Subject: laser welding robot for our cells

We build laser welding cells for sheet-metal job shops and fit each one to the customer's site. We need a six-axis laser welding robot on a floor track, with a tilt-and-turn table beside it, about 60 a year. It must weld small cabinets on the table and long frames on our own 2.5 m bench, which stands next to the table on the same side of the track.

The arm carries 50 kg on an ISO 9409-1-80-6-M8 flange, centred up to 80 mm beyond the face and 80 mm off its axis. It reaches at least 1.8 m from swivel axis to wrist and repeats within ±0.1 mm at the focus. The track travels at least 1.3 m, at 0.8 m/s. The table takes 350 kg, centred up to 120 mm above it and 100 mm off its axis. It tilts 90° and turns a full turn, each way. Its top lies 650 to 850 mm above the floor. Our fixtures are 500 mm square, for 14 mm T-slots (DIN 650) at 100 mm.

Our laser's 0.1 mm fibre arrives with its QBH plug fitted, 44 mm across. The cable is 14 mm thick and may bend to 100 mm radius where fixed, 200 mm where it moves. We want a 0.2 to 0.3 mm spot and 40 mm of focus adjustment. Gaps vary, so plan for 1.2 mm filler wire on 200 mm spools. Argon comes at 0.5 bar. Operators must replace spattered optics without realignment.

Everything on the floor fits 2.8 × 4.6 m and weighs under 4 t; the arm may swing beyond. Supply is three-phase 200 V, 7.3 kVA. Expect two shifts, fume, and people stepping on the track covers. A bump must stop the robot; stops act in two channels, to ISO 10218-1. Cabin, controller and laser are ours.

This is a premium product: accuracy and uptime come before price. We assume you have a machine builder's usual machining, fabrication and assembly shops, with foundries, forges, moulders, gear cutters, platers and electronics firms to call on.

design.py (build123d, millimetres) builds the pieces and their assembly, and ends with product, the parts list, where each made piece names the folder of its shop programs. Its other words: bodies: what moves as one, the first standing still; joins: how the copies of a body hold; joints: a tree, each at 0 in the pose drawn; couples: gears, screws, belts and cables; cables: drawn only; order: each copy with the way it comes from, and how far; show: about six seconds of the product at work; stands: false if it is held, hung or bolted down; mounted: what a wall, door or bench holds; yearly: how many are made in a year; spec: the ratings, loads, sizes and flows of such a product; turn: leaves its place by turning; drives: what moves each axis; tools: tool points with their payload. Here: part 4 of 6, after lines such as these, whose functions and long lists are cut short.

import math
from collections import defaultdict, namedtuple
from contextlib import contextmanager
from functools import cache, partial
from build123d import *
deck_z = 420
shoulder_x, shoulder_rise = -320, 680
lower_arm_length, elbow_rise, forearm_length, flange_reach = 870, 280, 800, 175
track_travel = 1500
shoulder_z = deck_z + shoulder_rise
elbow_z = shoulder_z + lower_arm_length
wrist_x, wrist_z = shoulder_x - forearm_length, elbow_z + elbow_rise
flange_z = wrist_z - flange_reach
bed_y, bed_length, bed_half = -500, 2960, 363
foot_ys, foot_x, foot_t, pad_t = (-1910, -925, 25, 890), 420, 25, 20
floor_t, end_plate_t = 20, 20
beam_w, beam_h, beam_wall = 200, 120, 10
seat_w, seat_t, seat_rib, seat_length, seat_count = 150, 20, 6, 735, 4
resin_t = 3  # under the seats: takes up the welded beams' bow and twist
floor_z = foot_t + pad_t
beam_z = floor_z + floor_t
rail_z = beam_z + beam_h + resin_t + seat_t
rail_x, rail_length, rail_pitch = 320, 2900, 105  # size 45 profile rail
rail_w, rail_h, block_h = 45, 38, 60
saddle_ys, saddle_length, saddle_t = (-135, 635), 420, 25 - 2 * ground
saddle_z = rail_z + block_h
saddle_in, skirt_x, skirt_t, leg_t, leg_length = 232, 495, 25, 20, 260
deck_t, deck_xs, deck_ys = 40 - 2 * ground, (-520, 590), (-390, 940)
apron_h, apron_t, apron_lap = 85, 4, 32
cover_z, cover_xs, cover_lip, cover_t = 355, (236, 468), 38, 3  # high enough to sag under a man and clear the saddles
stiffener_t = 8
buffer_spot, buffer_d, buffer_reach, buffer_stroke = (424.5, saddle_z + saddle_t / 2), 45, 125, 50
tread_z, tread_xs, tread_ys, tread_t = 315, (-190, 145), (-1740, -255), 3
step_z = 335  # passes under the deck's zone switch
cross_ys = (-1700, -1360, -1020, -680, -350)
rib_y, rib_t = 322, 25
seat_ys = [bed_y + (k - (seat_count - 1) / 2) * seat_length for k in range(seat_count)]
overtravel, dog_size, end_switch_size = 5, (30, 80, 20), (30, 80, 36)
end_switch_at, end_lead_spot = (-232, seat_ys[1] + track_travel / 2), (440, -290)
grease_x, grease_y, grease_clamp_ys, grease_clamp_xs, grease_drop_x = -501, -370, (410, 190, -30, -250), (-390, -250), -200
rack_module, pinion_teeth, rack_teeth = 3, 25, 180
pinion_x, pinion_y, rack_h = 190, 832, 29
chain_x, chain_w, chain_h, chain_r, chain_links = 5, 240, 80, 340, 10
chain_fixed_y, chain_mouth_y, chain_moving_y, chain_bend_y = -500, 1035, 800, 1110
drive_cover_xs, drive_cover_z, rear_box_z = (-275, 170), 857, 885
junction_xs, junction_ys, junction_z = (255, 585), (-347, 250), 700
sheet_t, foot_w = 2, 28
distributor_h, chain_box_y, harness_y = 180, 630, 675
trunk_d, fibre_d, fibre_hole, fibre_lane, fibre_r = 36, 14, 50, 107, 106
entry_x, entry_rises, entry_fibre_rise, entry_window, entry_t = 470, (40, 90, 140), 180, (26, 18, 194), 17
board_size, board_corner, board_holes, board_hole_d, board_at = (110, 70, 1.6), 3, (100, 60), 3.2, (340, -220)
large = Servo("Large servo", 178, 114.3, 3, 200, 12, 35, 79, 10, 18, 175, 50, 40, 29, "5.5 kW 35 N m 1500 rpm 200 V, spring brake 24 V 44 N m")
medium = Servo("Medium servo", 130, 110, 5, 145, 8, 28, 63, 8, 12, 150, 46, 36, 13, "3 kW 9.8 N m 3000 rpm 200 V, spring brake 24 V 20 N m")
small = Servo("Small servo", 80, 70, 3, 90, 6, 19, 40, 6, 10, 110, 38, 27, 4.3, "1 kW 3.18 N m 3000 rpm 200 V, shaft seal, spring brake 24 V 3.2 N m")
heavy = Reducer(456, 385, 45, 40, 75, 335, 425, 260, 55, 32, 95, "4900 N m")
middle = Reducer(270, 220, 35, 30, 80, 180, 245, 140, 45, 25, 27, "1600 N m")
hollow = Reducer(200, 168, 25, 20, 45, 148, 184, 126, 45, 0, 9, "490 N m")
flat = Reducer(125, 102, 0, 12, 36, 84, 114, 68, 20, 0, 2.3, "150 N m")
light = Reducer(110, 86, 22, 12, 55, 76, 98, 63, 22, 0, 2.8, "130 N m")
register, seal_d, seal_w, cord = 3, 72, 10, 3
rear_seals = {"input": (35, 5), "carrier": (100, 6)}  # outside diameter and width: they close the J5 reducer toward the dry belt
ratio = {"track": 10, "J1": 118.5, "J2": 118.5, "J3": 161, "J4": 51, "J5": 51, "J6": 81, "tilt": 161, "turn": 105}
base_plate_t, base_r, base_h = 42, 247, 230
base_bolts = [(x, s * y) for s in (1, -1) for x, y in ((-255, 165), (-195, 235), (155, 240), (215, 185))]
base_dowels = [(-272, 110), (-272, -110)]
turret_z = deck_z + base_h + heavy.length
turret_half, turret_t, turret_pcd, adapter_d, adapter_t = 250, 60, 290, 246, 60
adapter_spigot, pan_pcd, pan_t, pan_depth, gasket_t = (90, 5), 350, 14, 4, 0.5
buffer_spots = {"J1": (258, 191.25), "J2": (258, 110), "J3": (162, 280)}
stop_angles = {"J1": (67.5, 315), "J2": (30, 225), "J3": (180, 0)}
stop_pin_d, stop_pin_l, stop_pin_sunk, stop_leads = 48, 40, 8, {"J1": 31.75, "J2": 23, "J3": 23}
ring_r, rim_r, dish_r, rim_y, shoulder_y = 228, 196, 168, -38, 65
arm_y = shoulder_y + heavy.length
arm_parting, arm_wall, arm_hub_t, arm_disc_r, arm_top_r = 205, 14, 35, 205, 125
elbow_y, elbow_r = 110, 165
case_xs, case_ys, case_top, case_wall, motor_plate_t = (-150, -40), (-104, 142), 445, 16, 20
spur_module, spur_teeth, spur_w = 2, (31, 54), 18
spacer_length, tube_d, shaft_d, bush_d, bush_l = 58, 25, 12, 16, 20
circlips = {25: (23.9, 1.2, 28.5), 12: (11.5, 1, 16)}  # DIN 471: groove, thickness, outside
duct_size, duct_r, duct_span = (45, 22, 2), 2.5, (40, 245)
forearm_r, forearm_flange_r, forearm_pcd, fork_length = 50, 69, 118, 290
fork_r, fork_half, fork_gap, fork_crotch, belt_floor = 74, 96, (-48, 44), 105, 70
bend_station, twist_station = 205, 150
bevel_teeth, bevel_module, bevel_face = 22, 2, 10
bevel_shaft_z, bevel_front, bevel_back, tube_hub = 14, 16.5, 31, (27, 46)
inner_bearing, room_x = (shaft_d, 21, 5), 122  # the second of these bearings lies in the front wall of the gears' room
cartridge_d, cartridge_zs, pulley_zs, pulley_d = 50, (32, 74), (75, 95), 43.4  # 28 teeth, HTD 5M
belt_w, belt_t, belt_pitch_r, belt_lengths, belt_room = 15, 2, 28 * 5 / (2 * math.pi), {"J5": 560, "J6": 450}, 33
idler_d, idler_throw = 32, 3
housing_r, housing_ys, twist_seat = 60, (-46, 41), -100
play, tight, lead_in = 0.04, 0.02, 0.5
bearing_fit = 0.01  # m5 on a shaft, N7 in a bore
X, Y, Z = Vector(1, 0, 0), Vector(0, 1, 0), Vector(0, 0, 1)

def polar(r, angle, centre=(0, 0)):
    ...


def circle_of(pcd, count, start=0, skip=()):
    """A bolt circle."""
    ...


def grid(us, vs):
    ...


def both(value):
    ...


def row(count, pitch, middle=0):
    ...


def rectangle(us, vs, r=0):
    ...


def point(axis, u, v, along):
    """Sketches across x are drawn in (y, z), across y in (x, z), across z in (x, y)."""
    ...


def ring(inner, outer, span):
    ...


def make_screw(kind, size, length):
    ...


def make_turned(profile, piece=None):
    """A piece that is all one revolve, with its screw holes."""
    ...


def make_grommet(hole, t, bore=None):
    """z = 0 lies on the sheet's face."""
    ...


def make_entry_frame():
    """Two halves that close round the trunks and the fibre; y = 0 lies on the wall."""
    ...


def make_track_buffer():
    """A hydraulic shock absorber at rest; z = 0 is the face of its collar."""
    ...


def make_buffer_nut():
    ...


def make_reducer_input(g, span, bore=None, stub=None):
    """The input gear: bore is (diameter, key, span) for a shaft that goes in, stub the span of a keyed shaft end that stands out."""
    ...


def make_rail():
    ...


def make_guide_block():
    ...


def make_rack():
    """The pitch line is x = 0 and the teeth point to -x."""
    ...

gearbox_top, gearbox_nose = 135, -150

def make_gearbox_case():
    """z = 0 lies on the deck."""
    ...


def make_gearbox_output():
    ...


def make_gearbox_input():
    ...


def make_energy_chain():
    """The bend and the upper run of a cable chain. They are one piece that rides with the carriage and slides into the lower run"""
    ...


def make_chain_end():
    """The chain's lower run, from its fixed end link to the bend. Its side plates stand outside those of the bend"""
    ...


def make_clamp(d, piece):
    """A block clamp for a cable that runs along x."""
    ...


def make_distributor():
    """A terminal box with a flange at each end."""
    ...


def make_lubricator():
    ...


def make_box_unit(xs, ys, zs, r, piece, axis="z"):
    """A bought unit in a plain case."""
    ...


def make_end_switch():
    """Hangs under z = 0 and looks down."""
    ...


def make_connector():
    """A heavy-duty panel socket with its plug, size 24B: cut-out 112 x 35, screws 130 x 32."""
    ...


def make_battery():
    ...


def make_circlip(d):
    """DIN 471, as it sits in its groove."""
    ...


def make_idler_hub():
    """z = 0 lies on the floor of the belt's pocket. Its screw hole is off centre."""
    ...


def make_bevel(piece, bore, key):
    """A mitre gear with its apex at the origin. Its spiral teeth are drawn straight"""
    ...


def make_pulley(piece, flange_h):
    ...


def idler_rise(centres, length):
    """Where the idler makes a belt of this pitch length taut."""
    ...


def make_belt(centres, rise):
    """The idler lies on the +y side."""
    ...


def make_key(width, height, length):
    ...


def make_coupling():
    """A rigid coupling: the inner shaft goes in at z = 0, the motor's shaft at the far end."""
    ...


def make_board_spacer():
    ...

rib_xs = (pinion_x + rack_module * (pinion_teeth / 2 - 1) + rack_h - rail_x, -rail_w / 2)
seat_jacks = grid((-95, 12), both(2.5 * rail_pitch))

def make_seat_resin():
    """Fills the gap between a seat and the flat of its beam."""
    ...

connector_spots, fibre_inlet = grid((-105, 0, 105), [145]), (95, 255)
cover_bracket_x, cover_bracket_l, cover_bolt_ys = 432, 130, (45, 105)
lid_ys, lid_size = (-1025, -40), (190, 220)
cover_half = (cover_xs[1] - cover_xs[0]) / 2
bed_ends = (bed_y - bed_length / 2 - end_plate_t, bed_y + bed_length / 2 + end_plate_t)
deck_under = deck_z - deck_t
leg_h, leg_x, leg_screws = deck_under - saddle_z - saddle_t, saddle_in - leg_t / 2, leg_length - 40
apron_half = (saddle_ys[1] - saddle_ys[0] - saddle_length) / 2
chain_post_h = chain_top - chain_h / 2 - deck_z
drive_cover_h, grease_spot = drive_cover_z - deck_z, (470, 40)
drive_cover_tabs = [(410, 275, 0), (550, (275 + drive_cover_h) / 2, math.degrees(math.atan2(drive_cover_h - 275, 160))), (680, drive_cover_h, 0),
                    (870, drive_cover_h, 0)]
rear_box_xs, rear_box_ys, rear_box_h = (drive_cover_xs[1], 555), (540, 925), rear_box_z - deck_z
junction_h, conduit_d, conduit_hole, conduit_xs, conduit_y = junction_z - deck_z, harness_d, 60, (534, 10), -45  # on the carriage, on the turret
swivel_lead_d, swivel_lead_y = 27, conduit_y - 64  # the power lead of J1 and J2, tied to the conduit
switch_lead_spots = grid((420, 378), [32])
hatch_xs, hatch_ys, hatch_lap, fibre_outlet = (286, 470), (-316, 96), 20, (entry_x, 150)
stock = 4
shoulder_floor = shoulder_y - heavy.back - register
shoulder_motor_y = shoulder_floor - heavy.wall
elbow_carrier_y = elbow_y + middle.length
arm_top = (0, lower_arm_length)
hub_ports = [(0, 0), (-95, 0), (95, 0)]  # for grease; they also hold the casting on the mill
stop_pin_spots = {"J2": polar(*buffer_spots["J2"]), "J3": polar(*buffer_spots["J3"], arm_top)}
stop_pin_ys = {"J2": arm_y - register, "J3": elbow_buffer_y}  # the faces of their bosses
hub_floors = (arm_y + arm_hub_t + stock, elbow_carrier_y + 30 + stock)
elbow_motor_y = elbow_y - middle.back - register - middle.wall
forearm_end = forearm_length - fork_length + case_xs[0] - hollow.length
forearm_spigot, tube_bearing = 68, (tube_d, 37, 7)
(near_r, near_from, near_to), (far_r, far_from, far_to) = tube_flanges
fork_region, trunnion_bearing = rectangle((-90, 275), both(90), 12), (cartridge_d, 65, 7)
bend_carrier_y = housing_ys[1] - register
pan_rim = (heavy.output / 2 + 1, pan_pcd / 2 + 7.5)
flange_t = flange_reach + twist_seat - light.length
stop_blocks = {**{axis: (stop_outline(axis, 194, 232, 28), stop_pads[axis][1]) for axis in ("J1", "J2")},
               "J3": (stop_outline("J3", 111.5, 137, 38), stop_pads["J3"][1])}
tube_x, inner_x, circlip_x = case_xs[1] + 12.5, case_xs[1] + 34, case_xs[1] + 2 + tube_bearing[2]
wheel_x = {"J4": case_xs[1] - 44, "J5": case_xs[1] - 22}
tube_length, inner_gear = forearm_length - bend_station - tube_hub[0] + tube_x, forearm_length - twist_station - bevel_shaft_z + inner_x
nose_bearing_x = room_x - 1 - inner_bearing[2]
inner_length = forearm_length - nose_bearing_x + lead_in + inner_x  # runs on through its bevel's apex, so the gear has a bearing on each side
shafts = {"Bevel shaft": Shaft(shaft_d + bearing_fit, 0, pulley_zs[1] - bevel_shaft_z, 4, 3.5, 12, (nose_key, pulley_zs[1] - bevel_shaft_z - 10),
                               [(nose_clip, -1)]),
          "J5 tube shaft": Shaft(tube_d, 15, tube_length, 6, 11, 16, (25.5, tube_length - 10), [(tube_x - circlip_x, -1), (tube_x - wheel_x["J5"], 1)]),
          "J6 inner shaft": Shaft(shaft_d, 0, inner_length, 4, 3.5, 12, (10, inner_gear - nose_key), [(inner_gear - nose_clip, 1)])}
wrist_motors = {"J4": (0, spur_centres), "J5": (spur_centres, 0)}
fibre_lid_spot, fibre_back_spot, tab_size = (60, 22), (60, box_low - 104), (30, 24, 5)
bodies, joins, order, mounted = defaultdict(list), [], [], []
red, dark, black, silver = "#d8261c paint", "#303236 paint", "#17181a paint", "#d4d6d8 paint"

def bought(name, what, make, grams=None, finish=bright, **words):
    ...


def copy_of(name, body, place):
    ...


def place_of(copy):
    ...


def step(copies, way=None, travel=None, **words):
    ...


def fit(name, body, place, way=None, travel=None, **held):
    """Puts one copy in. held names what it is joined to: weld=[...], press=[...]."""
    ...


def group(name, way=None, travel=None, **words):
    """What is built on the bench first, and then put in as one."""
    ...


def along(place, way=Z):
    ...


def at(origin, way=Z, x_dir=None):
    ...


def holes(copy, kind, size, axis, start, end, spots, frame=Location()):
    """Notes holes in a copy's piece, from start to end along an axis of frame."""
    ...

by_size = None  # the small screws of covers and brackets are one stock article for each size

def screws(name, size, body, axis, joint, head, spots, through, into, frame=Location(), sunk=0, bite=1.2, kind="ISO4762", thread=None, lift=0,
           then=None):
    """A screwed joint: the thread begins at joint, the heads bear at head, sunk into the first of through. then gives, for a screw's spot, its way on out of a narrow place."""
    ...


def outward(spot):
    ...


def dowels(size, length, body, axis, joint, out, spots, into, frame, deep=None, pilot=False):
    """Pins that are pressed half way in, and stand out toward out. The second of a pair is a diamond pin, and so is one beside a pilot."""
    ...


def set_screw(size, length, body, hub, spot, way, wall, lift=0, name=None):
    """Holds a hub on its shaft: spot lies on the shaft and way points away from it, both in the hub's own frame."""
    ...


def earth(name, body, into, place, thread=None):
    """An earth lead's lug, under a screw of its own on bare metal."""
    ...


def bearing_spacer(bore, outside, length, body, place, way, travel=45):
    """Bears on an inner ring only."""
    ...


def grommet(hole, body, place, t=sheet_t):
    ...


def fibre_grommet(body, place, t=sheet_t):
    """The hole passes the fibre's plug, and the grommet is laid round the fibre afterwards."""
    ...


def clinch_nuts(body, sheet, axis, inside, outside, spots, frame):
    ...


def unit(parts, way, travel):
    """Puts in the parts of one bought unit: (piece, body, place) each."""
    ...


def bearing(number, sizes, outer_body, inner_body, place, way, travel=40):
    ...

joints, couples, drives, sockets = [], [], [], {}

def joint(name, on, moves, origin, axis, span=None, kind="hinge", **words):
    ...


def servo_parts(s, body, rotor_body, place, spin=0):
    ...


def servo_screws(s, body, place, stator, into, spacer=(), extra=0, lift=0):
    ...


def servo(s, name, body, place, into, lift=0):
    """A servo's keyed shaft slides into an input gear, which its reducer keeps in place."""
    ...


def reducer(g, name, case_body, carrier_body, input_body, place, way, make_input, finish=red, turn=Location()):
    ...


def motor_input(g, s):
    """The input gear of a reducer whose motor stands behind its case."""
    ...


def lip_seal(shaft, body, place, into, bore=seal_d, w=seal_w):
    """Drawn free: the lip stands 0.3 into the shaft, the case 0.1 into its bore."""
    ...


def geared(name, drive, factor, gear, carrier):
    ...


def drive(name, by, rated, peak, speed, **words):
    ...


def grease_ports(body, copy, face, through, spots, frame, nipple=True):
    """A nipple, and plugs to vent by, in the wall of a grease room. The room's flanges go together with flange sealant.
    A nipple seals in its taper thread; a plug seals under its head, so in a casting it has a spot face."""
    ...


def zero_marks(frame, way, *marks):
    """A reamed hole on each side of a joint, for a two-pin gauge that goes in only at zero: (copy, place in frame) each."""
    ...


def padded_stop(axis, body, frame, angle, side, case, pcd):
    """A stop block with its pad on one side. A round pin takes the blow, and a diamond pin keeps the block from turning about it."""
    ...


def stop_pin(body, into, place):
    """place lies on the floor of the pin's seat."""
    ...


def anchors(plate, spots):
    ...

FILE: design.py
def build_bed():
    floor = fit("Bed floor", "bed", Pos(0, bed_y, floor_z))
    beams = [fit("Bed beam", "bed", Pos(s * (bed_half - beam_w / 2), bed_y, beam_z + beam_h / 2) * Rot(Z=90 - 90 * s), Z, 200, weld=[floor])
             for s in (-1, 1)]
    crosses = [fit("Cross plate", "bed", Pos(0, y, 0), Z, 300, weld=[floor, *beams]) for y in cross_ys]
    ends = {(s, e): fit("End plate", "bed", Pos(0, bed_y + e * (bed_length + end_plate_t) / 2, 0) * Rot(Z=90 - 90 * s), Y * e, 60,
                        weld=[beams[s > 0], floor]) for s, e in grid((-1, 1), (-1, 1))}
    for (s, e), end in list(ends.items()):
        ends[s, e, "bracket"] = fit("Cover bracket", "bed", Pos(s * cover_bracket_x, bed_y + e * bed_length / 2, cover_z - cover_t) * Rot(Z=90 + 90 * e), Z, 40,
                                    weld=[end])
    feet = [(s, Pos(s * foot_x, y, 0) * Rot(Z=90 - 90 * s)) for s, y in grid((-1, 1), foot_ys)]
    pads = []
    for s, place in feet:
        pads.append(fit("Foot pad", "bed", place * Pos(0, 0, foot_t), X * s, 200, weld=[floor]))
        fit("Foot gusset", "bed", place * Pos(bed_half - foot_x, 0, floor_z), X * s, 150, weld=[pads[-1], beams[s > 0]])
    for (s, place), pad in zip(feet, pads):
        plate = fit("Foot plate", "bed", place, X * s, 300)
        for y in both(50):
            set_screw(16, pad_t, "bed", pad, (-25, y, 0), Z, pad_t, name="Jack screw")
        screws("Foot bolt", 16, "bed", "z", foot_t, floor_z, grid([15], both(50)), [pad], plate, place, kind="ISO4017", thread=foot_t)
        anchors(plate, grid([100], both(75)))

    bought("Rail", f"profile rail size 45, {rail_length} long", make_rail, 30000)
    bought("Guide block", "profile rail block size 45, long flanged", make_guide_block, 3700, "#4d5a50 steel")
    bought("Seat jack screw", f"ISO4026 M10x{seat_t}", partial(make_screw, "ISO4026", 10, seat_t))
    bought("Seat resin", "pourable epoxy chocking compound, 130 MPa", make_seat_resin, 470, "#b8742c plastic")
    blocks, seats = {}, {}
    for s, beam in zip((-1, 1), beams):
        for y in seat_ys:
            place = Pos(s * rail_x, y, rail_z) * Rot(Z=90 - 90 * s)
            with group("seat", Z, 150):
                seats[s, y] = fit("Rack seat" if s > 0 and y > seat_ys[0] else "Rail seat", "bed", place)
                for spot in seat_jacks:
                    holes(seats[s, y], "tap", 10, "z", 0, -seat_t, [spot], place)
                    fit("Seat jack screw", "bed", place * Pos(*spot, -resin_t), Z, seat_t + 5)
            step([resin := copy_of("Seat resin", "bed", place)], in_place="poured")
            joins.extend([resin, other, "glue"] for other in (seats[s, y], beam))
            for x, pitches, top in ((0, 1.5, 0), (sum(rib_xs) / 2, 3, seat_rib)):
                screws("Seat screw", 10, "bed", "z", -seat_t - resin_t, 8 - seat_t, grid([x], both(pitches * rail_pitch)), [seats[s, y], resin], beam, place,
                       sunk=top + seat_t - 8, thread=beam_wall)
        rail = fit("Rail", "bed", Pos(s * rail_x, bed_y, rail_z), Z, 200)
        for y in seat_ys:
            screws("Rail screw", 12, "bed", "z", 0, 21, grid([0], row(7, rail_pitch)), [rail], seats[s, y], Pos(s * rail_x, y, rail_z),
                   sunk=rail_h - 21, bite=1.1, thread=seat_t)
        for y in saddle_ys:
            blocks[s, y] = fit("Guide block", "carriage", Pos(s * rail_x, y, rail_z), Y, bed_ends[1] - y + 120)
        for pair in (seat_ys[:2], seat_ys[2:]):
            guard = fit("Rail guard", "bed", Pos(0, sum(pair) / 2, 0) * Rot(Z=90 - 90 * s), X * s, 40)
            for y in pair:
                screws(by_size, 5, "bed", "x", bed_half, bed_half + sheet_t, grid(both(seat_length / 3), [rail_z - 11]), [guard], seats[s, y],
                       Pos(0, y, 0) * Rot(Z=90 - 90 * s), kind="ISO7380")
    for way, y in ((-1, seat_ys[0]), (1, seat_ys[2])):
        place = Pos(end_switch_at[0], seat_ys[1] + way * (track_travel / 2 + overtravel + dog_size[1] / 2), rail_z)
        dog = fit("End dog", "bed", place, Z, 60)
        screws(by_size, 6, "bed", "z", 0, dog_size[2] - 7, grid([0], both(25)), [dog], seats[-1, y], place, sunk=7)
    bought("Rack", f"ground rack module {rack_module}, {rack_h} x {rack_h}", make_rack, 10000, "blackened steel")
    rack_x, pitch = pinion_x + rack_module * pinion_teeth / 2, math.pi * rack_module
    rack_y = pinion_y - 170.5 * pitch
    rack = fit("Rack", "bed", Pos(rack_x, rack_y, rail_z), Z, 200)
    for y in seat_ys[1:]:
        spots = [(rack_x + 16, at_y) for at_y in row(7, rail_pitch, y) if rack_y + 30 < at_y < rack_y + rack_teeth * pitch - 30]
        screws("Rack screw", 8, "bed", "z", rail_z, rail_z + 20, spots, [rack], seats[1, y], sunk=rack_h - 20, thread=seat_t)

    thread, body_end = {"d": buffer_d, "pitch": 1.5, "from": [0, 0, 0]}, -end_plate_t - 14
    bought("Track buffer", f"hydraulic shock absorber M{buffer_d} x 1.5, stroke {buffer_stroke}, 740 J", make_track_buffer, 1100, "blackened steel",
           threads=[{"male": True, **thread, "to": [0, 0, body_end]}])
    bought("Buffer nut", f"slotted ring nut M{buffer_d} x 1.5", make_buffer_nut, 70, "blackened steel", threads=[{"male": False, **thread, "to": [0, 0, 10]}])
    for s, e in grid((-1, 1), (-1, 1)):
        spot, face = (s * buffer_spot[0], buffer_spot[1]), bed_y + e * bed_length / 2
        fit("Track buffer", "bed", at(point("y", *spot, face), -Y * e), -Y * e, 50)
        fit("Buffer nut", "bed", at(point("y", *spot, face + e * end_plate_t), Y * e), Y * e, 30)

    front = fit("Connector plate", "bed", Pos(0, bed_ends[0], 0), -Y, 60)
    for s in (-1, 1):
        screws(by_size, 8, "bed", "y", bed_ends[0], bed_ends[0] - 5, grid([s * 183], (85, 150)), [front], ends[s, -1],
               thread=end_plate_t)
    bought("Bed connector", "modular heavy-duty connector size 24B, keyed, with hood", make_connector, 750, "#8d9094 paint")
    for spot in connector_spots:
        place = at(point("y", *spot, bed_ends[0] - 5), -Y)
        socket = fit("Bed connector", "bed", place, -Y, 60)
        screws(by_size, 4, "bed", "z", 0, 5, grid(both(16), both(65)), [socket], front, place, thread=5)
    fibre_grommet("bed", at(point("y", *fibre_inlet, bed_ends[0] - 5), -Y), 5)
    earth("bed", "bed", floor, at((-140, bed_ends[0] + 170, beam_z), Z, -Y))
    return crosses, ends, blocks, rack, floor


def build_carriage(crosses, ends, blocks, rack, floor):
    saddles, skirts = {}, {}
    for (s, y), guide in blocks.items():
        place = Pos(s * rail_x, y, saddle_z) * Rot(Z=90 - 90 * s)
        with group("saddle", Z, 120):
            saddles[s, y] = fit("Saddle", "carriage", place)
            if (s, y) == (-1, saddle_ys[0]):
                under = Pos(*end_switch_at, saddle_z)
                switch = fit(bought("Overtravel switch", "inductive safety switch 24 V, two channels, range 6 mm, IP67", make_end_switch, 140, black),
                             "carriage", under, -Z, 40)
                screws("Overtravel switch screw", 5, "carriage", "z", 0, -end_switch_size[2] / 2, grid([0], both(30)), [switch], saddles[s, y], under)
        screws("Saddle screw", 12, "carriage", "z", 0, saddle_t, grid(both(50), both(40)), [saddles[s, y]], guide, place, thread=18)
    for s in (-1, 1):
        place = Pos(s * sum(cover_xs) / 2, bed_y, cover_z)
        with group("side cover", Z, 100):
            cover = fit("Side cover", "bed", place)
            for x in both(cover_half - 2 * cover_t - stiffener_t / 2):
                fit("Cover stiffener", "bed", place * Pos(x, 0, 0), -Z, 50, weld=[cover])
        for e in (-1, 1):
            screws(by_size, 6, "bed", "z", -cover_t, 0, grid(both(80), [e * (bed_length + end_plate_t) / 2]), [cover], ends[s, e], place)
            bracket = ends[s, e, "bracket"]
            screws("Cover bolt", 10, "bed", "z", 0, cover_t, grid([0], cover_bolt_ys), [cover], bracket, place_of(bracket), thread=20, bite=1.5)
        for y in lid_ys:
            lid = fit("Inspection lid", "bed", place * Pos(0, y, 0), Z, 30)
            screws("Lid screw", 3, "bed", "z", 0, 1.5, grid(both(85), both(100)), [lid], cover, place * Pos(0, y, 0), bite=1, kind="ISO7380",
                   thread=cover_t)

    hanger_x, level = skirt_x - leg_t / 2, saddle_z + saddle_t / 2
    hangers, legs = ({(s, y): fit(name, "carriage", Pos(s * x, y, deck_under) * Rot(Z=90 - 90 * s), Z, 120) for s, y in saddles}
                     for name, x in (("Hanger", hanger_x), ("Deck leg", leg_x)))
    with group("deck", Z, 400):
        deck = fit("Deck", "carriage", Pos(0, 0, deck_z))
        for y in both(rib_y + rib_t / 2):
            rib = fit("Deck rib", "carriage", Pos(0, y, deck_z), Z, 50)
            screws("Rib screw", 12, "carriage", "z", deck_z, deck_under, grid(row(4, 210, -115), [y]), [deck], rib)
        place = Pos(deck_xs[1] - 76, deck_ys[0], deck_under)
        bracket = fit("Deck bracket", "carriage", place, -Y, 50)
        screws(by_size, 8, "carriage", "y", 0, -10, grid((15, 55), [deck_t / 2]), [bracket], deck, place)
    for (s, y), saddle in saddles.items():
        # Ground faces set the deck's height, and the clearance holes let each block find its own place
        screws("Leg screw", 12, "carriage", "z", deck_under - leg_h, deck_z, grid([s * leg_x], row(2, leg_screws, y)), [deck, legs[s, y]], saddle,
               thread=saddle_t)
        screws("Hanger screw", 12, "carriage", "z", deck_under, saddle_z, grid([s * hanger_x], row(2, 160, y)), [saddle, hangers[s, y]], deck, bite=1.5)
        skirt = skirts[s, y] = fit("Skirt", "carriage", Pos(s * (skirt_x + skirt_t / 2), y, deck_under), X * s, 60)
        for z, into, thread in ((level, saddle, None), (deck_under - 30, hangers[s, y], leg_t)):
            screws("Skirt screw", 12, "carriage", "x", s * skirt_x, s * (skirt_x + skirt_t), grid(row(3, 160, y), [z]), [skirt], into, thread=thread)
    for s in (-1, 1):
        middle_of = Pos(s * skirt_x, sum(saddle_ys) / 2, deck_under - 2 - apron_h / 2) * Rot(Z=90 - 90 * s)
        angles = []
        with group("apron", X * s, 60):
            apron = fit("Apron", "carriage", middle_of)
            for turn in (0, 180):
                place = middle_of * Rot(X=turn) * Pos(0, -apron_half, 0)
                angles.append(fit("Apron angle", "carriage", place, X * s, 20))
                screws(by_size, 5, "carriage", "x", 0, sheet_t, grid([apron_lap - 10], both(26)), [angles[-1]], apron, place, kind="ISO7380", thread=apron_t)
        for angle, y in zip(angles, saddle_ys[::s]):
            screws(by_size, 5, "carriage", "y", 0, sheet_t, grid([skirt_t / 2], both(14)), [angle], skirts[s, y], place_of(angle), kind="ISO7380")
    joint("track", "bed", "carriage", (rail_x, saddle_ys[0], rail_z + 20), Y, (-track_travel, 0), "slide")

    bought("Limit switch", "photoelectric switch 24 V, range 100 mm, IP67", partial(make_box_unit, both(45), (-30, 0), both(19), 4, "Limit switch",
        "y"), 160, black)
    for place in (Pos(130, deck_ys[0], deck_z - deck_t / 2), Pos(tread_xs[0] + 52, deck_ys[0] + 60, deck_under) * Rot(X=90)):
        switch = fit("Limit switch", "carriage", place, -Y, 120)
        screws(by_size, 5, "carriage", "y", 0, -30, grid(both(30), [0]), [switch], deck, place)

    what = f"planetary gearbox {ratio['track']}:1, 400 N m, with long output bearing neck"
    place = Pos(pinion_x, pinion_y, deck_z)
    with group("track drive", Z, 300):
        case, output, sun = unit([(bought("Track gearbox case", what, make_gearbox_case, 12000, black), "carriage", place),
                                  (bought("Track gearbox output", what, make_gearbox_output, 4000), "track pinion", place),
                                  (bought("Track gearbox input", what, make_gearbox_input, 700), "track rotor", place * Rot(Z=45))], None, None)
        # The pinion slides on over the key, with retaining compound, and the end screw clamps it to the shoulder: no force passes the gearbox's bearings
        pinion = fit("Track pinion", "track pinion", Pos(pinion_x, pinion_y, rail_z + 2), -Z, 50)
        fit(bought("End washer", "washer DIN 440 R M12, 13.5 x 44 x 4", partial(make_turned, ring(13.5, 44, (-4, 0))), 43, "zinc steel"),
            "track pinion", place_of(pinion), -Z, 20)
        screws("Pinion screw", 12, "track pinion", "z", lead_in, -4, [(0, 0)], [], output, place_of(pinion), kind="ISO4017", bite=1.5)
    screws("Gearbox screw", 10, "carriage", "z", 0, 15, circle_of(165, 4, 45), [case], deck, place)
    motor = servo(medium, "track", "carriage", place * Pos(0, 0, gearbox_top) * Rot(Z=45) * Rot(X=180), case)
    joint("track pinion", "carriage", "track pinion", (pinion_x, pinion_y, deck_z), Z)
    couples.append({"follows": "track pinion", "drive": "track", "ratio": -360 / (math.pi * rack_module * pinion_teeth), "between": [pinion, rack]})
    geared("track rotor", "track pinion", -ratio["track"], sun, output)
    drive("track", motor, 2450, 7300, 1000)

    post_place, fixed_end = Pos(chain_x, chain_moving_y - 15, deck_z), Pos(chain_x, chain_fixed_y, beam_z)
    post = fit("Chain post", "carriage", post_place, Z, 100)
    screws(by_size, 8, "carriage", "z", 0, 5, grid(both(60), [-35]), [post], deck, post_place)
    what = f"energy chain {chain_w} x {chain_h}, R {chain_r}, 3 m long, harnessed with the power, encoder, fibre, water and gas lines"
    lower, chain = unit([(bought(name, what, make, grams, "#1d1e20 plastic", material="PA6"), body, place) for name, make, grams, body, place in (
        ("Chain end", make_chain_end, 8000, "bed", fixed_end), ("Energy chain", make_energy_chain, 8000, "carriage", Pos(chain_x, 0, 0)))], Y, 1600)
    screws("Chain screw", 6, "bed", "z", 0, 5, grid(both(37), [0]), [lower], floor, fixed_end)
    screws("Chain bracket screw", 5, "carriage", "z", chain_post_h + deck_z, chain_post_h + deck_z + 5,
           grid(row(3, 74, chain_x), [chain_moving_y + 30]), [chain], post, bite=1, thread=5)

    with group("tread plate", path=[[0, 0, 12], [0, -2500, 0]]):
        tread = fit("Tread plate", "bed", Pos(0, 0, tread_z))
        fit("Limit cam", "bed", Pos(tread_xs[0] + 22, -1020, tread_z), Z, 40, weld=[tread])
        spots = grid(row(2, 280, sum(tread_xs) / 2), (bed_ends[0] + 25, tread_ys[0] - 25))
        clinch_nuts("bed", tread, "z", tread_z - tread_t, tread_z, spots, Location())
        gap = step_z - tread_t - tread_z
        bought("Step spacer", f"steel spacer tube 4.3 x 10 x {gap}", partial(make_turned, ring(4.3, 10, (0, gap))), 9, "zinc steel")
        for spot in spots:
            fit("Step spacer", "bed", Pos(*spot, tread_z), Z, 30)
        tread_step_copy = fit("Tread step", "bed", Pos(0, 0, step_z), Z, 40)
        screws("Step screw", 4, "bed", "z", tread_z - tread_t, step_z, spots, [tread_step_copy], None, bite=0.5, kind="ISO7380")
    for y, cross in ((cross_ys[k], crosses[k]) for k in (0, -2)):
        screws("Tread screw", 6, "bed", "z", tread_z - tread_t, tread_z, grid(row(2, 280, sum(tread_xs) / 2), [y]), [tread], cross, kind="ISO7380")

    on_deck = Pos(0, 0, deck_z)
    place = Pos(-170, 470, deck_z)
    pump = fit(bought("Lubricator", "grease lubricator 24 V 5 W, 400 ml", make_lubricator, 1100, "#c9ccd0 plastic"), "carriage", place, Z, 60)
    screws(by_size, 6, "carriage", "z", 0, 8, grid(both(46), [0]), [pump], deck, place)
    bought("Pipe clamp", "block clamp for 6 mm pipe", partial(make_clamp, 6, "Pipe clamp"), 15, "zinc steel")
    for place in [at((grease_x, y, deck_z), Z, Y) for y in grease_clamp_ys] + [Pos(x, grease_y, deck_z) for x in grease_clamp_xs]:
        clamp = fit("Pipe clamp", "carriage", place, Z, 30)
        screws(by_size, 4, "carriage", "z", 0, 16, grid([0], both(11)), [clamp], deck, place)

    bought("Distributor", "terminal box with keyed plugs: 160 poles in screened power and signal bays, gas and water ways", make_distributor, 3800, "#8d9094 paint")
    for place in (Pos(chain_x, chain_box_y, deck_z), Pos(510, -15, deck_z) * Rot(Z=90)):
        box = fit("Distributor", "carriage", place, Z, 200)
        screws(by_size, 6, "carriage", "z", 0, 6, grid(both(143), both(50)), [box], deck, place)
    earth("deck", "carriage", deck, at((-215, 690, deck_z), Z, -Y))

    bought("Board spacer", "hexagon spacer M3 x 12, male-female", make_board_spacer, 3, "brass",
           threads=[{"male": True, "d": 3, "pitch": 0.5, "from": [0, 0, 0], "to": [0, 0, -6]}])
    place, spots = Pos(*board_at, deck_z), grid(both(board_holes[0] / 2), both(board_holes[1] / 2))
    holes(deck, "tap", 3, "z", 0, -8, spots, place)
    spacers = [copy_of("Board spacer", "carriage", place * Pos(*spot)) for spot in spots]
    step(spacers, Z, 20)
    fit("Backup board", "carriage", place * Pos(0, 0, 12), Z, 40)
    for spot, spacer in zip(spots, spacers):
        screws("Board screw", 3, "carriage", "z", 12, 12 + board_size[2], [spot], [], spacer, place)
    bought("Encoder battery", "lithium battery pack 3.6 V 8 Ah with protection, in its holder, with a keyed plug", make_battery, 140,
           "#27408b plastic")
    battery = fit("Encoder battery", "carriage", place * Pos(0, 110, 0), Z, 40)
    screws(by_size, 4, "carriage", "z", 0, 4, grid(both(38), [110]), [battery], deck, place)
    return deck, on_deck


def build_carriage_covers(deck, on_deck):
    def down(cover, spots):
        screws("Box screw", 6, "carriage", "z", 0, sheet_t, spots, [cover], deck, on_deck, kind="ISO7380")

    def entry_frame(y, way):
        place = on_deck * Pos(entry_x, y, 0) * Rot(Z=90 - 90 * way)
        frame = fit("Entry frame", "carriage", place, Y * way, 30)
        screws(by_size, 4, "carriage", "y", y, y + way * entry_t, entry_spots, [frame], None, on_deck, bite=1.5)

    bought("Entry frame", f"split cable entry frame for 3 x {trunk_d} and {fibre_d} mm cables with their plugs", make_entry_frame, 210, "#1d1e20 plastic",
           material="PA6")
    entry_spots = grid(row(2, 2 * entry_window[0] + 20, entry_x), (entry_window[1] + 8, entry_window[2] + 4))
    with group("rear box", Z, 520):
        box = fit("Rear box", "carriage", on_deck)
        fit("Rear box end", "carriage", on_deck * Pos(0, rear_box_ys[1] - sheet_t, 0), Y, 30, weld=[box])
        front = fit("Rear box front", "carriage", on_deck * Pos(0, rear_box_ys[0], 0), -Y, 30, weld=[box])
        clinch_nuts("carriage", front, "y", rear_box_ys[0] + sheet_t, rear_box_ys[0], entry_spots, on_deck)
    down(box, grid([rear_box_xs[1] + 17], (590, 730, 875)))
    with group("drive cover", Z, 520):
        face = fit("Drive cover face", "carriage", on_deck)
        tab_places = [on_deck * Pos(drive_cover_xs[0] + sheet_t, y, z) * Rot(X=slope) * at((0, 0, -sheet_t), -X, Y) for y, z, slope in drive_cover_tabs]
        with group("drive cover roof", X, 30):
            roof = fit("Drive cover roof", "carriage", on_deck)
            tabs = [fit("Box tab", "carriage", place, -X, 20, weld=[roof]) for place in tab_places]
        for tab, place in zip(tabs, tab_places):
            screws("Panel screw", 4, "carriage", "z", 0, sheet_t, [(0, 15)], [face], tab, place, bite=1, kind="ISO7380", thread=tab_size[2])
    down(face, grid([drive_cover_xs[0] - 17], (410, 580, 750)))
    grommet(12, "carriage", on_deck * at((drive_cover_xs[0], *grease_spot), -X))
    lid_spots = grid((hatch_xs[0] - 11, hatch_xs[1] + 11), row(3, 190, sum(hatch_ys) / 2))
    with group("junction box", Z, 300):
        box = fit("Junction box", "carriage", on_deck)
        clinch_nuts("carriage", box, "y", junction_ys[1] - sheet_t, junction_ys[1], entry_spots, on_deck)
        clinch_nuts("carriage", box, "z", junction_h - sheet_t, junction_h, lid_spots, on_deck)
    down(box, grid((300, 540), (junction_ys[0] - 17, junction_ys[1] + 17)))
    entry_frame(rear_box_ys[0], -1)
    entry_frame(junction_ys[1], 1)
    lid = fit("Junction lid", "carriage", Pos(0, 0, junction_z), Z, 20)
    screws("Junction lid screw", 4, "carriage", "z", junction_h, junction_h + sheet_t, lid_spots, [lid], None, on_deck, bite=1.5, kind="ISO7380")
    fibre_grommet("carriage", Pos(*fibre_outlet, junction_z))
    for spot in switch_lead_spots:
        grommet(12, "carriage", on_deck * at(point("y", *spot, junction_ys[0]), -Y))
    grommet(conduit_hole, "carriage", Pos(conduit_xs[0], conduit_y, junction_z))
    bought("Lead grommet", f"slit rubber grommet for a {swivel_lead_d} mm cable and a {fibre_hole} mm hole in {sheet_t} mm sheet",
           partial(make_grommet, fibre_hole, sheet_t, swivel_lead_d + 1), 9, "black rubber", material="rubber")
    fit("Lead grommet", "carriage", Pos(conduit_xs[0], swivel_lead_y, junction_z), Z, 12)


grease_side = Rot(Z=45)  # of the base

def build_main_axes(deck):
    j1 = Pos(0, 0, deck_z + base_h)
    on_turret, on_deck = Pos(0, 0, turret_z), Pos(0, 0, deck_z)
    dowels(16, 50, "carriage", "z", 0, 1, base_dowels, deck, on_deck, deck_t)
    with group("base and turret", Z, 300):
        base = fit("Base", "carriage", on_deck)
        face = heavy.length + adapter_t
        case, carrier, gear = reducer(heavy, "J1", "carriage", "turret", "J1 rotor", j1, Z, partial(
            make_reducer_input, heavy, (5, face - large.pilot_h - 2), (large.shaft, large.key, (face - large.shaft_l - 1, face))), turn=Rot(Z=90))
        screws("J1 case screw", 16, "carriage", "z", 0, heavy.flange_t, circle_of(heavy.case_pcd, 16, 11.25, (2, 3, 13, 14)), [case], base, j1)
        for angle, side in zip(stop_angles["J1"], (1, -1)):
            stop, place = padded_stop("J1", "carriage", j1 * Pos(0, 0, heavy.flange_t), angle, side, case, heavy.case_pcd)
            screws("J1 stop screw", 16, "carriage", "z", -heavy.flange_t, stop_blocks["J1"][1] - 16.5, [polar(heavy.case_pcd / 2, a) for a in both(11.25)],
                   [stop, case], base, place, sunk=16.5)
        holes(carrier, "sink", adapter_spigot[0], "z", 0, -adapter_spigot[1] - 1, [(0, 0)], on_turret)
        adapter = fit("Motor adapter", "turret", on_turret, Z, 100)
        screws("Adapter screw", 10, "turret", "z", 0, adapter_t - 22, circle_of(205, 4), [adapter], carrier, on_turret, sunk=22)
        lip_seal(heavy.input, "turret", on_turret * Pos(0, 0, adapter_t - 4) * Rot(X=180), adapter)
        with group("turret", Z, 120):
            turret = fit("Turret", "turret", on_turret)
            stop_pin("turret", turret, on_turret * at((*polar(*buffer_spots["J1"]), stop_pin_sunk - register), -Z))
        screws("Turret screw", 16, "turret", "z", 0, -heavy.length - heavy.back + 16, circle_of(turret_pcd, 12, 15), [carrier], turret, on_turret,
               sunk=16)
        under = j1 * Pos(0, 0, -heavy.back - gasket_t)
        gasket = fit(bought("Pan gasket", f"aramid fibre gasket {2 * pan_rim[0]:g} x {2 * pan_rim[1]:g} x {gasket_t}",
                            partial(make_turned, rectangle(pan_rim, (0, gasket_t)), "Pan gasket"), 14, "#3f6f5a plastic"), "carriage", under, -Z, 200)
        pan = fit("Grease pan", "carriage", under, -Z, 200)
        screws(by_size, 6, "carriage", "z", gasket_t, -pan_t, circle_of(pan_pcd, 12, 15), [pan, gasket], case, under, bite=1.6)
        # The grease comes through the base's wall and a hose into the pan, and leaves by the plug in the reducer's rim
        holes(pan, "tap", 8, "z", -pan_t, -pan_depth, [(0, 110)], under * grease_side)
        fit("Hose tail", "carriage", under * grease_side * at((0, 110, -pan_t), -Z), -Z, 20)
        grease_ports("carriage", base, base_r, base_r - 26, [(0, 110)], on_deck * grease_side)
        fit("Hose tail", "carriage", on_deck * grease_side * at((0, base_r - 25, 110), -Y), along(grease_side, -Y), 20)
        grease_ports("carriage", case, heavy.flange / 2, heavy.flange / 2 - 14, [(0, 20)], j1 * grease_side, nipple=False)
        holes(case, "clear", 5, "y", heavy.flange / 2 - 14, heavy.output / 2, [(0, 20)], j1 * grease_side)
    zero_marks(j1, Y, (case, (0, heavy.flange / 2, heavy.flange_t - 8)), (turret, (0, turret_half, heavy.length + 10)))
    holes(base, "clear", 6.6, "z", base_plate_t, 0, [(x, s * y) for s in (1, -1) for x, y in ((-228, 203), (188, 216))], on_deck)  # hold the casting on the mill
    holes(base, "clear", 6.6, "z", base_h, 160, circle_of(410, 4), on_deck)
    holes(base, "ream", 16, "z", 0, 28, base_dowels, on_deck)
    screws("Base bolt", 20, "carriage", "z", 0, base_plate_t - 2, base_bolts, [base], deck, on_deck, sunk=3, lift=115,
           then=lambda spot: [X * math.copysign(400, spot.X)])
    joint("J1", "carriage", "turret", (0, 0, turret_z), Z, (-90, 90))
    motor = servo(large, "J1", "turret", on_turret * Pos(0, 0, adapter_t) * Rot(Z=90) * Rot(X=180), adapter)
    geared("J1 rotor", "J1", -ratio["J1"], gear, carrier)
    drive("J1", motor, 3520, 8800, 150)

    j2 = Pos(shoulder_x, 0, shoulder_z)
    mount = j2 * at((0, shoulder_y, 0), Y, -Z)
    case, carrier, gear = reducer(heavy, "J2", "turret", "lower arm", "J2 rotor", mount, Y, motor_input(heavy, large), turn=Rot(Z=180))
    screws("J2 case screw", 12, "turret", "y", shoulder_y, 13, circle_of(heavy.case_pcd, 24, 0, range(16, 24)), [turret], case, j2, sunk=13)
    face = j2 * at((0, shoulder_motor_y, 0), Y, Z)
    lip_seal(heavy.input, "turret", face * Pos(0, 0, large.pilot_h + 1), turret)
    motor = servo(large, "J2", "turret", face, turret)
    grease_ports("turret", turret, rim_y + 30, shoulder_floor, circle_of(304, 2, 60), j2)
    for angle, side in zip(stop_angles["J2"], (-1, 1)):
        stop, place = padded_stop("J2", "turret", j2 * at((0, shoulder_y + heavy.flange_t, 0), Y), -angle, side, case, heavy.case_pcd)
        screws("J2 stop screw", 12, "turret", "z", 0, stop_blocks["J2"][1] - 13, [polar(heavy.case_pcd / 2, a) for a in both(7.5)], [stop], case, place,
               sunk=13, bite=1.4)
    with group("lower arm", Y, 100):
        arm = fit("Lower arm", "lower arm", j2)
        for axis, spot in stop_pin_spots.items():
            stop_pin("lower arm", arm, j2 * at(point("y", *spot, stop_pin_ys[axis] + stop_pin_sunk), -Y))
    zero_marks(j2, -X, (case, (-heavy.flange / 2, shoulder_y + heavy.flange_t - 8, 0)), (arm, (2.5 - arm_disc_r, arm_y + 6, 0)))
    screws("Shoulder screw", 16, "lower arm", "y", arm_y, arm_y + arm_hub_t, circle_of(heavy.output_pcd, 12, 15), [arm], carrier, j2, sunk=stock + 1)
    grease_ports("lower arm", arm, hub_floors[0], arm_y + 8, hub_ports, j2)
    grease_ports("lower arm", arm, hub_floors[1], elbow_carrier_y + 8, [arm_top], j2)
    joint("J2", "turret", "lower arm", (shoulder_x, arm_y, shoulder_z), -Y, (-55, 90))
    geared("J2 rotor", "J2", ratio["J2"], gear, carrier)
    drive("J2", motor, 3520, 8800, 150)

    j3 = Pos(shoulder_x, 0, elbow_z)
    with group("elbow", -Y, 150):
        elbow = fit("Elbow housing", "elbow", j3)
        case, carrier, gear = reducer(middle, "J3", "elbow", "lower arm", "J3 rotor", j3 * at((0, elbow_y, 0), Y), Y, motor_input(middle, medium))
        screws("J3 case screw", 10, "elbow", "y", elbow_y, elbow_y + middle.flange_t, circle_of(middle.case_pcd, 12, 15, (0, 5, 6, 11)), [case], elbow, j3,
               bite=1.8)
        for angle, side in zip(stop_angles["J3"], (-1, 1)):
            stop, place = padded_stop("J3", "elbow", j3 * at((0, elbow_y + middle.flange_t, 0), Y), -angle, side, case, middle.case_pcd)
            screws("J3 stop screw", 10, "elbow", "z", -middle.flange_t, stop_blocks["J3"][1], [polar(middle.case_pcd / 2, a) for a in both(15)],
                   [stop, case], elbow, place, bite=1.8)
    zero_marks(j3, Z, (case, (0, elbow_y + middle.flange_t - 8, middle.flange / 2)), (arm, (0, elbow_carrier_y + 6, arm_top_r)))
    screws("Elbow screw", 12, "lower arm", "y", elbow_carrier_y, elbow_carrier_y + 30, circle_of(middle.output_pcd, 10), [arm], carrier, j3,
           sunk=stock + 1)
    face = j3 * at((0, elbow_motor_y, 0), Y)
    lip_seal(middle.input, "elbow", face * Pos(0, 0, medium.pilot_h + 1), elbow)
    motor = servo(medium, "J3", "elbow", face, elbow)
    grease_ports("elbow", elbow, elbow_motor_y - stock, elbow_y - middle.back - register, grid(both(98), [0]), j3)
    joint("J3", "lower arm", "elbow", (shoulder_x, elbow_carrier_y, elbow_z), Y, (-75, 55))
    geared("J3 rotor", "J3", ratio["J3"], gear, carrier)
    drive("J3", motor, 1340, 4000, 150)
    return turret, adapter, arm, elbow


bevel_pair = f"spiral mitre gear, module {bevel_module}, {bevel_teeth} teeth, hardened and lapped with its mate"
bought("Bevel gear", f"{bevel_pair}, bore {shaft_d}", partial(make_bevel, "Bevel gear", shaft_d, 4), 75)
bought("Tube bevel gear", f"{bevel_pair}, long hub bored {tube_d}", partial(make_bevel, "Tube bevel gear", tube_d, 6), 190)
bought("Pulley", "toothed pulley HTD 5M, 28 teeth, flanged", partial(make_pulley, "Pulley", 3), 70, "aluminium")
bought("Plain pulley", "toothed pulley HTD 5M, 28 teeth, without flanges", partial(make_pulley, "Plain pulley", 0), 68, "aluminium")
bought("Key 4", "parallel key DIN 6885 A 4 x 4 x 12", partial(make_key, 4, 4, 12), 1.5)
bought("Key 6", "low parallel key DIN 6885-3 A 6 x 4 x 16", partial(make_key, 6, 4, 16), 3)
bought("Shaft bush", "sintered bronze bush 12 x 16 x 20", partial(make_turned, ring(shaft_d + 0.06, bush_d + 2 * tight, (0, bush_l))), 13, "bronze")


def key_in(shaft, body, k):
    s, place = shafts[shaft.rpartition("-")[0]], place_of(shaft)
    return fit(f"Key {s.key}", body, place * Pos(s.floor, 0, s.keys[k]), along(place, X), 12, press=[shaft])


def circlip_on(shaft, body, k):
    s = shafts[shaft.rpartition("-")[0]]
    d, (z, way) = round(s.d), s.clips[k]
    name = bought(f"Circlip {d}", f"circlip DIN 471 {d} x {circlips[d][1]}", partial(make_circlip, d), d * d / 300, "blackened steel")
    step([copy_of(name, body, place_of(shaft) * at((0, 0, z), Z * way))], in_place="opened")


def bevel_on(shaft, body, place, way):
    """A bevel gear goes over its key, and a set screw takes up the key's play."""
    on_tube = shaft.startswith("J5 tube")
    bevel = fit("Tube bevel gear" if on_tube else "Bevel gear", body, place, way, 50)
    d, z, wall, length = (tube_d, tube_hub[1] - 9, 7.5, 6) if on_tube else (shafts[shaft.rpartition("-")[0]].d, bevel_back - 3.5, 5, 4)
    set_screw(4, length, body, bevel, (-d / 2, 0, z), -X, wall)
    return bevel


def pulley_on(name, body, place):
    """One pulley of each pair has no flanges, and the belt slides over it."""
    pulley = fit(name, body, place * Pos(0, 0, pulley_zs[0]), along(place), 30)
    set_screw(4, 12, body, pulley, (-shaft_d / 2, 0, (pulley_zs[1] - pulley_zs[0]) / 2), -X, (pulley_d - shaft_d) / 2)
    return pulley


def cartridge(name, body, housing, place, pulley=None, spacer=pulley_zs[0] - cartridge_zs[1], trunnion_in=None):
    """A bevel gear on its shaft, in a sleeve with two sealed bearings: pressed in along the sleeve's axis, with retaining compound, as the aluminium round it grows when warm."""
    out = along(place)
    with group(f"{name} cartridge", out, 110):
        sleeve = fit("Cartridge", body, place, press=[housing])
        if trunnion_in:
            # The bare sleeve takes the trunnion's bearing on the bench; later a stepped ram bears on its flange and on the outer ring together
            outer, inner = bearing(6810, trunnion_bearing, "forearm", body, place * Pos(0, 0, belt_floor - trunnion_bearing[2]), -out, 50)
            joins.extend([[outer, trunnion_in, "press"], [inner, sleeve, "press"]])
        rings = [bearing(6901, (shaft_d, 24, 6), body, name, place * Pos(0, 0, z), out * way)
                 for z, way in ((cartridge_zs[0], -1), (cartridge_zs[1] - 6, 1))]
        joins.extend([outer, sleeve, "press"] for outer, _ in rings)
        with group(f"{name} bevel", -out, 90):
            shaft = fit("Bevel shaft", name, place * Pos(0, 0, bevel_shaft_z), press=[inner for _, inner in rings])
            key_in(shaft, name, 0)
            bevel = bevel_on(shaft, name, place, -out)
            circlip_on(shaft, name, 0)
            bearing_spacer(shaft_d, 15.5, cartridge_zs[0] - bevel_back, name, place * Pos(0, 0, bevel_back), out, 75)
        bearing_spacer(shaft_d, 15.5, spacer, name, place * Pos(0, 0, cartridge_zs[1]), out)
        key_in(shaft, name, 1)
        pulley = pulley and pulley_on(pulley, name, place)
    joint(name, body, name, place.position + out * 50, out)
    return sleeve, pulley, bevel


def belt_idler(name, fork, place):
    """Runs on the belt's back, deep between the pulleys. Swung about its screw it goes 3 in or out from here, which takes up or frees about 2 of belt."""
    what, (low, high) = f"plain idler roller {idler_d} x 16, with sealed ball bearings on an eccentric hub", (z - belt_floor for z in pulley_zs)
    hub, _ = unit([(bought("Idler hub", what, make_idler_hub, 65), "forearm", place),
                   (bought("Idler wheel", what, partial(make_turned, ring(22.1, idler_d - 0.1, (low + 2, high - 2))), 18, "aluminium"),
                    f"{name} idler", place)], along(place), 40)
    screws("Idler screw, thread lock", 6, "forearm", "z", 0, high - 6, [(idler_throw, 0)], [hub], fork, place, sunk=6, bite=1.5)
    joint(f"{name} idler", "forearm", f"{name} idler", place.position + along(place) * (low + high) / 2, along(place))


def build_wrist(elbow):
    roll = Pos(shoulder_x, 0, wrist_z)

    def on_roll(x, way=X, spot=(0, 0), turn=0):
        return roll * at((x, *spot), way) * Rot(Z=turn)

    sleeve_span, nose = (case_xs[0] - wheel_x["J4"] - spur_w, hollow.length / 2), case_xs[0] - hollow.length
    with group("forearm", -X, 120):
        case, carrier, sleeve = reducer(hollow, "J4", "elbow", "forearm", "J4 sleeve", on_roll(case_xs[0], -X), None,
                                        partial(make_reducer_input, hollow, sleeve_span, (tube_d + 3, 0, sleeve_span)))
        lip_seal(tube_d, "forearm", on_roll(nose), carrier, hollow.input, 7)
        tube = fit("Forearm tube", "forearm", on_roll(nose, -X), -X, 60)
        screws("Forearm screw", 8, "forearm", "x", nose, nose + 55, circle_of(hollow.output_pcd, 8, 22.5), [carrier], tube, roll,
               sunk=hollow.length + hollow.back - 55, bite=1.8, thread=near_to, lift=60)
    screws("J4 case screw", 6, "elbow", "x", case_xs[0], case_xs[0] - hollow.flange_t, circle_of(hollow.case_pcd, 12, 15), [case], elbow, roll,
           bite=1.6)
    zero_marks(roll, Z, (case, (case_xs[0] - hollow.flange_t + 7, 0, hollow.flange / 2)), (tube, (nose - 7, 0, near_r)))
    wheels = {"J4": fit("J4 wheel", "J4 sleeve", on_roll(wheel_x["J4"]), X, 70, press=[sleeve])}
    outer, inner = bearing(6805, tube_bearing, "forearm", "J5 tube", on_roll(nose - forearm_end + 2, -X), -X)
    joins.append([outer, tube, "press"])
    # Both long shafts are ground to h5, a transition fit in their bearings, and are located by spacers and circlips; they stand as pressed
    with group("tube shaft", X, tube_length + 40):
        shaft = fit("J5 tube shaft", "J5 tube", on_roll(tube_x, -X), press=[inner])
        fit("Shaft bush", "J5 tube", on_roll(tube_x, -X), X, 30, press=[shaft])
        circlip_on(shaft, "J5 tube", 1)
        key_in(shaft, "J5 tube", 0)
        wheels["J5"] = fit("J5 wheel", "J5 tube", on_roll(wheel_x["J5"]), X, 50, press=[shaft])
        wheel_back = wheel_x["J5"] + spur_w
        bearing_spacer(tube_d, 28.5, case_xs[1] + 2 - wheel_back, "J5 tube", on_roll(wheel_back), X)
    race_x, bend_apex, twist_apex = nose - forearm_end + 2 - tube_bearing[2], bend_station - forearm_length, twist_station - forearm_length
    bearing_spacer(tube_d, 28.5, race_x - bend_apex - tube_hub[1], "J5 tube", on_roll(race_x, -X), -X)
    key_in(shaft, "J5 tube", 1)
    tube_bevel = bevel_on(shaft, "J5 tube", on_roll(bend_apex), -X)
    outer, nose_ring = bearing(6801, inner_bearing, "J5 tube", "J6 rotor", on_roll(bend_apex + bevel_front), -X)
    joins.append([outer, tube_bevel, "press"])
    plate_dowels, back = grid([20], (-72, 152)), case_xs[1] + motor_plate_t
    dowels(8, 16, "elbow", "x", case_xs[1], 1, plate_dowels, elbow, roll)
    with group("motor plate", X, 40):
        plate = fit("Motor plate", "elbow", on_roll(case_xs[1]))
        outer, inner = bearing(6805, tube_bearing, "elbow", "J5 tube", on_roll(case_xs[1] + 2), X)
        grease_ports("elbow", plate, back, case_xs[1], [(64, -35), (-85, 85)], roll * Rot(Z=-90))
    holes(plate, "ream", 8, "x", back, case_xs[1], plate_dowels, roll)
    joins.extend([[outer, plate, "press"], [inner, shaft, "press"]])
    circlip_on(shaft, "J5 tube", 0)
    screws("Motor plate screw", 6, "elbow", "x", case_xs[1], case_xs[1] + motor_plate_t,
           grid((case_ys[0] + 8, case_ys[1] - 8), (-20, 100)) + grid((-50, 90), (-72, 152)), [plate], elbow, roll, bite=1.6)
    with group("inner shaft", X, inner_length + 40):
        shaft = fit("J6 inner shaft", "J6 rotor", on_roll(inner_x, -X), press=[nose_ring])
        key_in(shaft, "J6 rotor", 0)
        bought("Coupling", "rigid keyed coupling 12 / 19", make_coupling, 280)
        coupling = fit("Coupling", "J6 rotor", on_roll(inner_x - 20), X, 40)
        set_screw(4, 8, "J6 rotor", coupling, (-shaft_d / 2, 0, 10), -X, 11)
    bearing_spacer(shaft_d, 14.5, bend_apex + bevel_front - twist_apex - bevel_back, "J6 rotor", on_roll(twist_apex + bevel_back), -X)
    key_in(shaft, "J6 rotor", 1)
    inner_bevel = bevel_on(shaft, "J6 rotor", on_roll(twist_apex), -X)
    circlip_on(shaft, "J6 rotor", 0)
    spacer = fit("Motor spacer", "elbow", on_roll(back), X, 70)
    place = on_roll(back + spacer_length, -X, turn=90)
    stator, rotor, *_ = unit(servo_parts(small, "elbow", "J6 rotor", place, -90), X, 60)
    servo_screws(small, "elbow", place, stator, plate, [spacer], spacer_length)
    set_screw(4, 6, "J6 rotor", coupling, (-small.shaft / 2, 0, 36), -X, 7.5, lift=30)
    grease_ports("elbow", spacer, -small.square / 2, -18, [(inner_x + 16, 0)], roll, nipple=False)  # closes the driver's hole
    joint("J6 rotor", "forearm", "J6 rotor", place.position, X)
    motors, pinions = {"J6": [stator, rotor]}, {}
    for name, spot in wrist_motors.items():
        place = on_roll(back, -X, spot, {"J4": 90, "J5": 180}[name])
        spin = 180 / spur_teeth[0] * (name == "J5")
        with group(f"{name} motor", X, 100):
            stator, rotor, *_ = unit(servo_parts(small, "elbow", f"{name} rotor", place, spin), None, None)
            pinions[name] = fit(f"{name} pinion", f"{name} rotor", place * Rot(Z=spin) * Pos(0, 0, 9), -X, 50)
            set_screw(4, 8, f"{name} rotor", pinions[name], (-small.shaft / 2, 0, 7), -X, 8.5)
        servo_screws(small, "elbow", place, stator, plate)
        joint(f"{name} rotor", "elbow", f"{name} rotor", place.position, X)
        motors[name] = [stator, rotor]

    wrist = Pos(wrist_x, 0, wrist_z)
    with group("fork", -X, 190):
        fork = fit("Wrist fork", "forearm", wrist)
        holes(fork, "ream", inner_bearing[1] - bearing_fit, "x", room_x + 0.5, nose_bearing_x - 1, [(0, 0)], wrist)
        outer, inner = bearing(6801, inner_bearing, "forearm", "J6 rotor", wrist * at((nose_bearing_x, 0, 0), X), X, 190)
    joins.extend([[outer, fork, "press"], [inner, shaft, "press"]])
    screws("Fork screw", 8, "forearm", "x", fork_length, fork_length + 18, circle_of(forearm_pcd, 8, 22.5), [tube], fork, wrist, bite=1.5,
           then=outward)
    for turn in (90, -90):
        grease_ports("forearm", fork, 64, 41, [(bend_station + 10, 0)], wrist * Rot(X=turn), nipple=turn > 0)
    duct = fit("Forearm duct", "forearm", on_roll(nose, -X, (-forearm_r - 5 - duct_size[1] / 2, 0)), -Y, 30)
    spots, inside, outside = grid((nose - 50, nose - 224), [0]), -forearm_r - 5 - duct_size[2], -forearm_r - 5 - duct_size[1]
    holes(duct, "clear", 10, "y", outside, outside + duct_size[2], spots, roll)  # for the driver
    screws("Duct screw", 5, "forearm", "y", -forearm_r - 5, inside, spots, [duct], tube, roll, bite=1.5, lift=duct_size[1])
    with group("wrist housing", -X, 200):
        housing = fit("Wrist housing", "wrist", wrist)
        *_, last_bevel = cartridge("J6 input", "wrist", housing, wrist * at((0, 0, 0), -Z), spacer=-twist_seat - light.back - cartridge_zs[1])
        level, pin_spot = twist_seat - light.length, polar(light.output_pcd / 2, 75)
        # The pin is pressed on the bench, with the carrier's back on the anvil
        with group("J6 reducer", -Z, light.back + light.length + 20):
            twist_case, twist_carrier, twist_gear = reducer(light, "J6", "wrist", "head", "J6 input", wrist * at((0, 0, twist_seat), -Z), None, partial(
                make_reducer_input, light, (-light.back, light.length / 2), (shaft_d, 4, (-light.back, pulley_zs[1] + twist_seat + 1))))
            dowels(8, 16, "head", "z", level, -1, [pin_spot], twist_carrier, wrist, pilot=True)
        screws("J6 case screw", 5, "wrist", "z", twist_seat, twist_seat - light.flange_t, circle_of(light.case_pcd, 8, 22.5), [twist_case], housing,
               wrist, bite=1.6)
        tool_flange = fit("Tool flange", "head", wrist * Pos(0, 0, level), -Z, 30)
        holes(tool_flange, "ream", 8, "z", level - flange_t, level, [pin_spot], wrist)
        screws("Flange screw", 6, "head", "z", level, level - 12, circle_of(light.output_pcd, 12, 15, (2, 5, 8, 11)), [tool_flange], twist_carrier,
               wrist, sunk=flange_t - 12)
        # One room holds the last bevel pair and, through a passage, the J5 reducer; the other the J6 reducer
        holes(housing, "clear", 6, "y", bend_carrier_y, 21, [(0, 0)], wrist)
        for turn, nipple in ((Rot(X=90), True), (Rot(Z=90), False)):
            grease_ports("wrist", housing, housing_r, 20, [(0, 0)], wrist * turn, nipple)
        for turn in (45, 135):
            grease_ports("wrist", housing, light.flange / 2 + 2, light.pilot / 2 - 1, [(0, twist_seat + 12.5)], wrist * Rot(Z=turn), turn == 45)
    zero_marks(wrist, -X, (fork, (-fork_r, fork_gap[0] - 7, 0)), (housing, (-housing_r, housing_ys[0] + 7, 0)))
    zero_marks(wrist, -Y, (twist_case, (0, -light.flange / 2, twist_seat - 6)), (tool_flange, (0, -50, level - 6)))
    level = bend_carrier_y + flat.length
    stub, pulleys = (level - pulley_zs[1], 0), {}
    with group("J5 reducer", Y, 60):
        bend_case, bend_carrier, bend_gear = reducer(flat, "J5", "forearm", "wrist", "J5 input", wrist * at((0, level, 0), -Y), None, partial(
            make_reducer_input, flat, (level - pulley_zs[0], flat.length / 2), None, stub), turn=Rot(Z=180))
        rear = place_of(bend_case)
        for (bore, w), running, body, into in zip(rear_seals.values(), (flat.input, flat.output), ("wrist", "forearm"), (bend_carrier, bend_case)):
            holes(into, "sink", bore, "z", 0, w, [(0, 0)], rear)
            lip_seal(running, body, rear, into, bore, w)
        pulleys["J5 input"] = pulley_on("Plain pulley", "J5 input", wrist * at((0, 0, 0), Y, -X))
    screws("J5 case screw", 5, "forearm", "y", level - flat.flange_t, level - 3, circle_of(flat.case_pcd, 8, 22.5), [bend_case], fork, wrist, sunk=3,
           bite=1.5)
    screws("Housing screw", 6, "wrist", "y", bend_carrier_y, level - 6, circle_of(flat.output_pcd, 8, 22.5), [bend_carrier], housing, wrist, sunk=6,
           bite=1.6)
    _, pulleys["J6 trunnion shaft"], trunnion_bevel = cartridge("J6 trunnion shaft", "wrist", housing, wrist * at((0, 0, 0), -Y, Z), "Plain pulley",
                                                                trunnion_in=fork)
    _, pulleys["J6 cross shaft"], twist_bevel = cartridge("J6 cross shaft", "forearm", fork, wrist * at((twist_station, 0, 0), -Y, Z), "Pulley")
    _, pulleys["J5 cross shaft"], bend_bevel = cartridge("J5 cross shaft", "forearm", fork, wrist * at((bend_station, 0, 0), Y, Z), "Pulley")
    for name, side, station, pair in (("J5", 1, bend_station, ("J5 input", "J5 cross shaft")),
                                      ("J6", -1, twist_station, ("J6 trunnion shaft", "J6 cross shaft"))):
        rise = idler_rise(station, belt_lengths[name])
        bought(f"{name} belt", f"toothed belt HTD {belt_lengths[name]}-5M-{belt_w}", partial(make_belt, station, rise), 30, "black rubber", material="rubber")
        belt = copy_of(f"{name} belt", "forearm", wrist * at((0, side * pulley_zs[0], 0), Y * side))
        step([belt], in_place="wound")
        couples.append({"follows": pair[1], "drive": pair[0], "between": [pulleys[body] for body in pair[::-1]], "belt": belt})
        belt_idler(name, fork, wrist * at((station / 2, side * belt_floor, 0), Y * side) * Pos(0, rise))
        cover = fit("Wrist cover", "forearm", wrist * Rot(X=90 - 90 * side) * Pos(0, fork_half, 0), Y * side, 30)
        screws(by_size, 4, "forearm", "y", side * fork_half, side * (fork_half + 3),
               [polar(68.5, a) for a in (60, 135, 225, 300)] + grid((170, 228), both(46)), [cover], fork, wrist, bite=1.6, kind="ISO7380")

    joint("J4", "elbow", "forearm", (shoulder_x + nose, 0, wrist_z), X, (-180, 180))
    joint("J4 sleeve", "elbow", "J4 sleeve", (shoulder_x + case_xs[0], 0, wrist_z), X)
    joint("J5", "forearm", "wrist", (wrist_x, 0, wrist_z), Y, (-35, 100))
    joint("J5 input", "forearm", "J5 input", (wrist_x, level, wrist_z), Y)
    joint("J5 tube", "forearm", "J5 tube", (shoulder_x + race_x, 0, wrist_z), X)
    joint("J6", "wrist", "head", (wrist_x, 0, flange_z), -Z, (-110, 115))
    spur = -spur_teeth[1] / spur_teeth[0]
    # The two long shafts roll with the forearm, as the controller turns the J5 and J6 motors with J4, and the J6 motor with J5 too.
    geared("J4 sleeve", "J4", ratio["J4"], sleeve, carrier)
    geared("J5 input", "J5", ratio["J5"], bend_gear, bend_carrier)
    geared("J6 input", "J6", ratio["J6"], twist_gear, twist_carrier)
    couples.extend({"follows": follows, "drive": driven, "ratio": -1, "between": pair} for follows, driven, pair in (
        ("J5 tube", "J5 cross shaft", [tube_bevel, bend_bevel]), ("J6 trunnion shaft", "J6 input", [trunnion_bevel, last_bevel]),
        ("J6 rotor", "J6 cross shaft", [inner_bevel, twist_bevel])))
    couples.extend({"follows": f"{name} rotor", "drive": driven, "ratio": spur, "between": [pinions[name], wheels[name]]}
                   for name, driven in (("J4", "J4 sleeve"), ("J5", "J5 tube")))
    drive("J4", motors["J4"], 235, 700, 250)
    drive("J5", motors["J5"], 150, 375, 250, **{"with": "J4"})
    drive("J6", motors["J6"], 130, 325, 250, **{"with": "J4"})
    return tool_flange
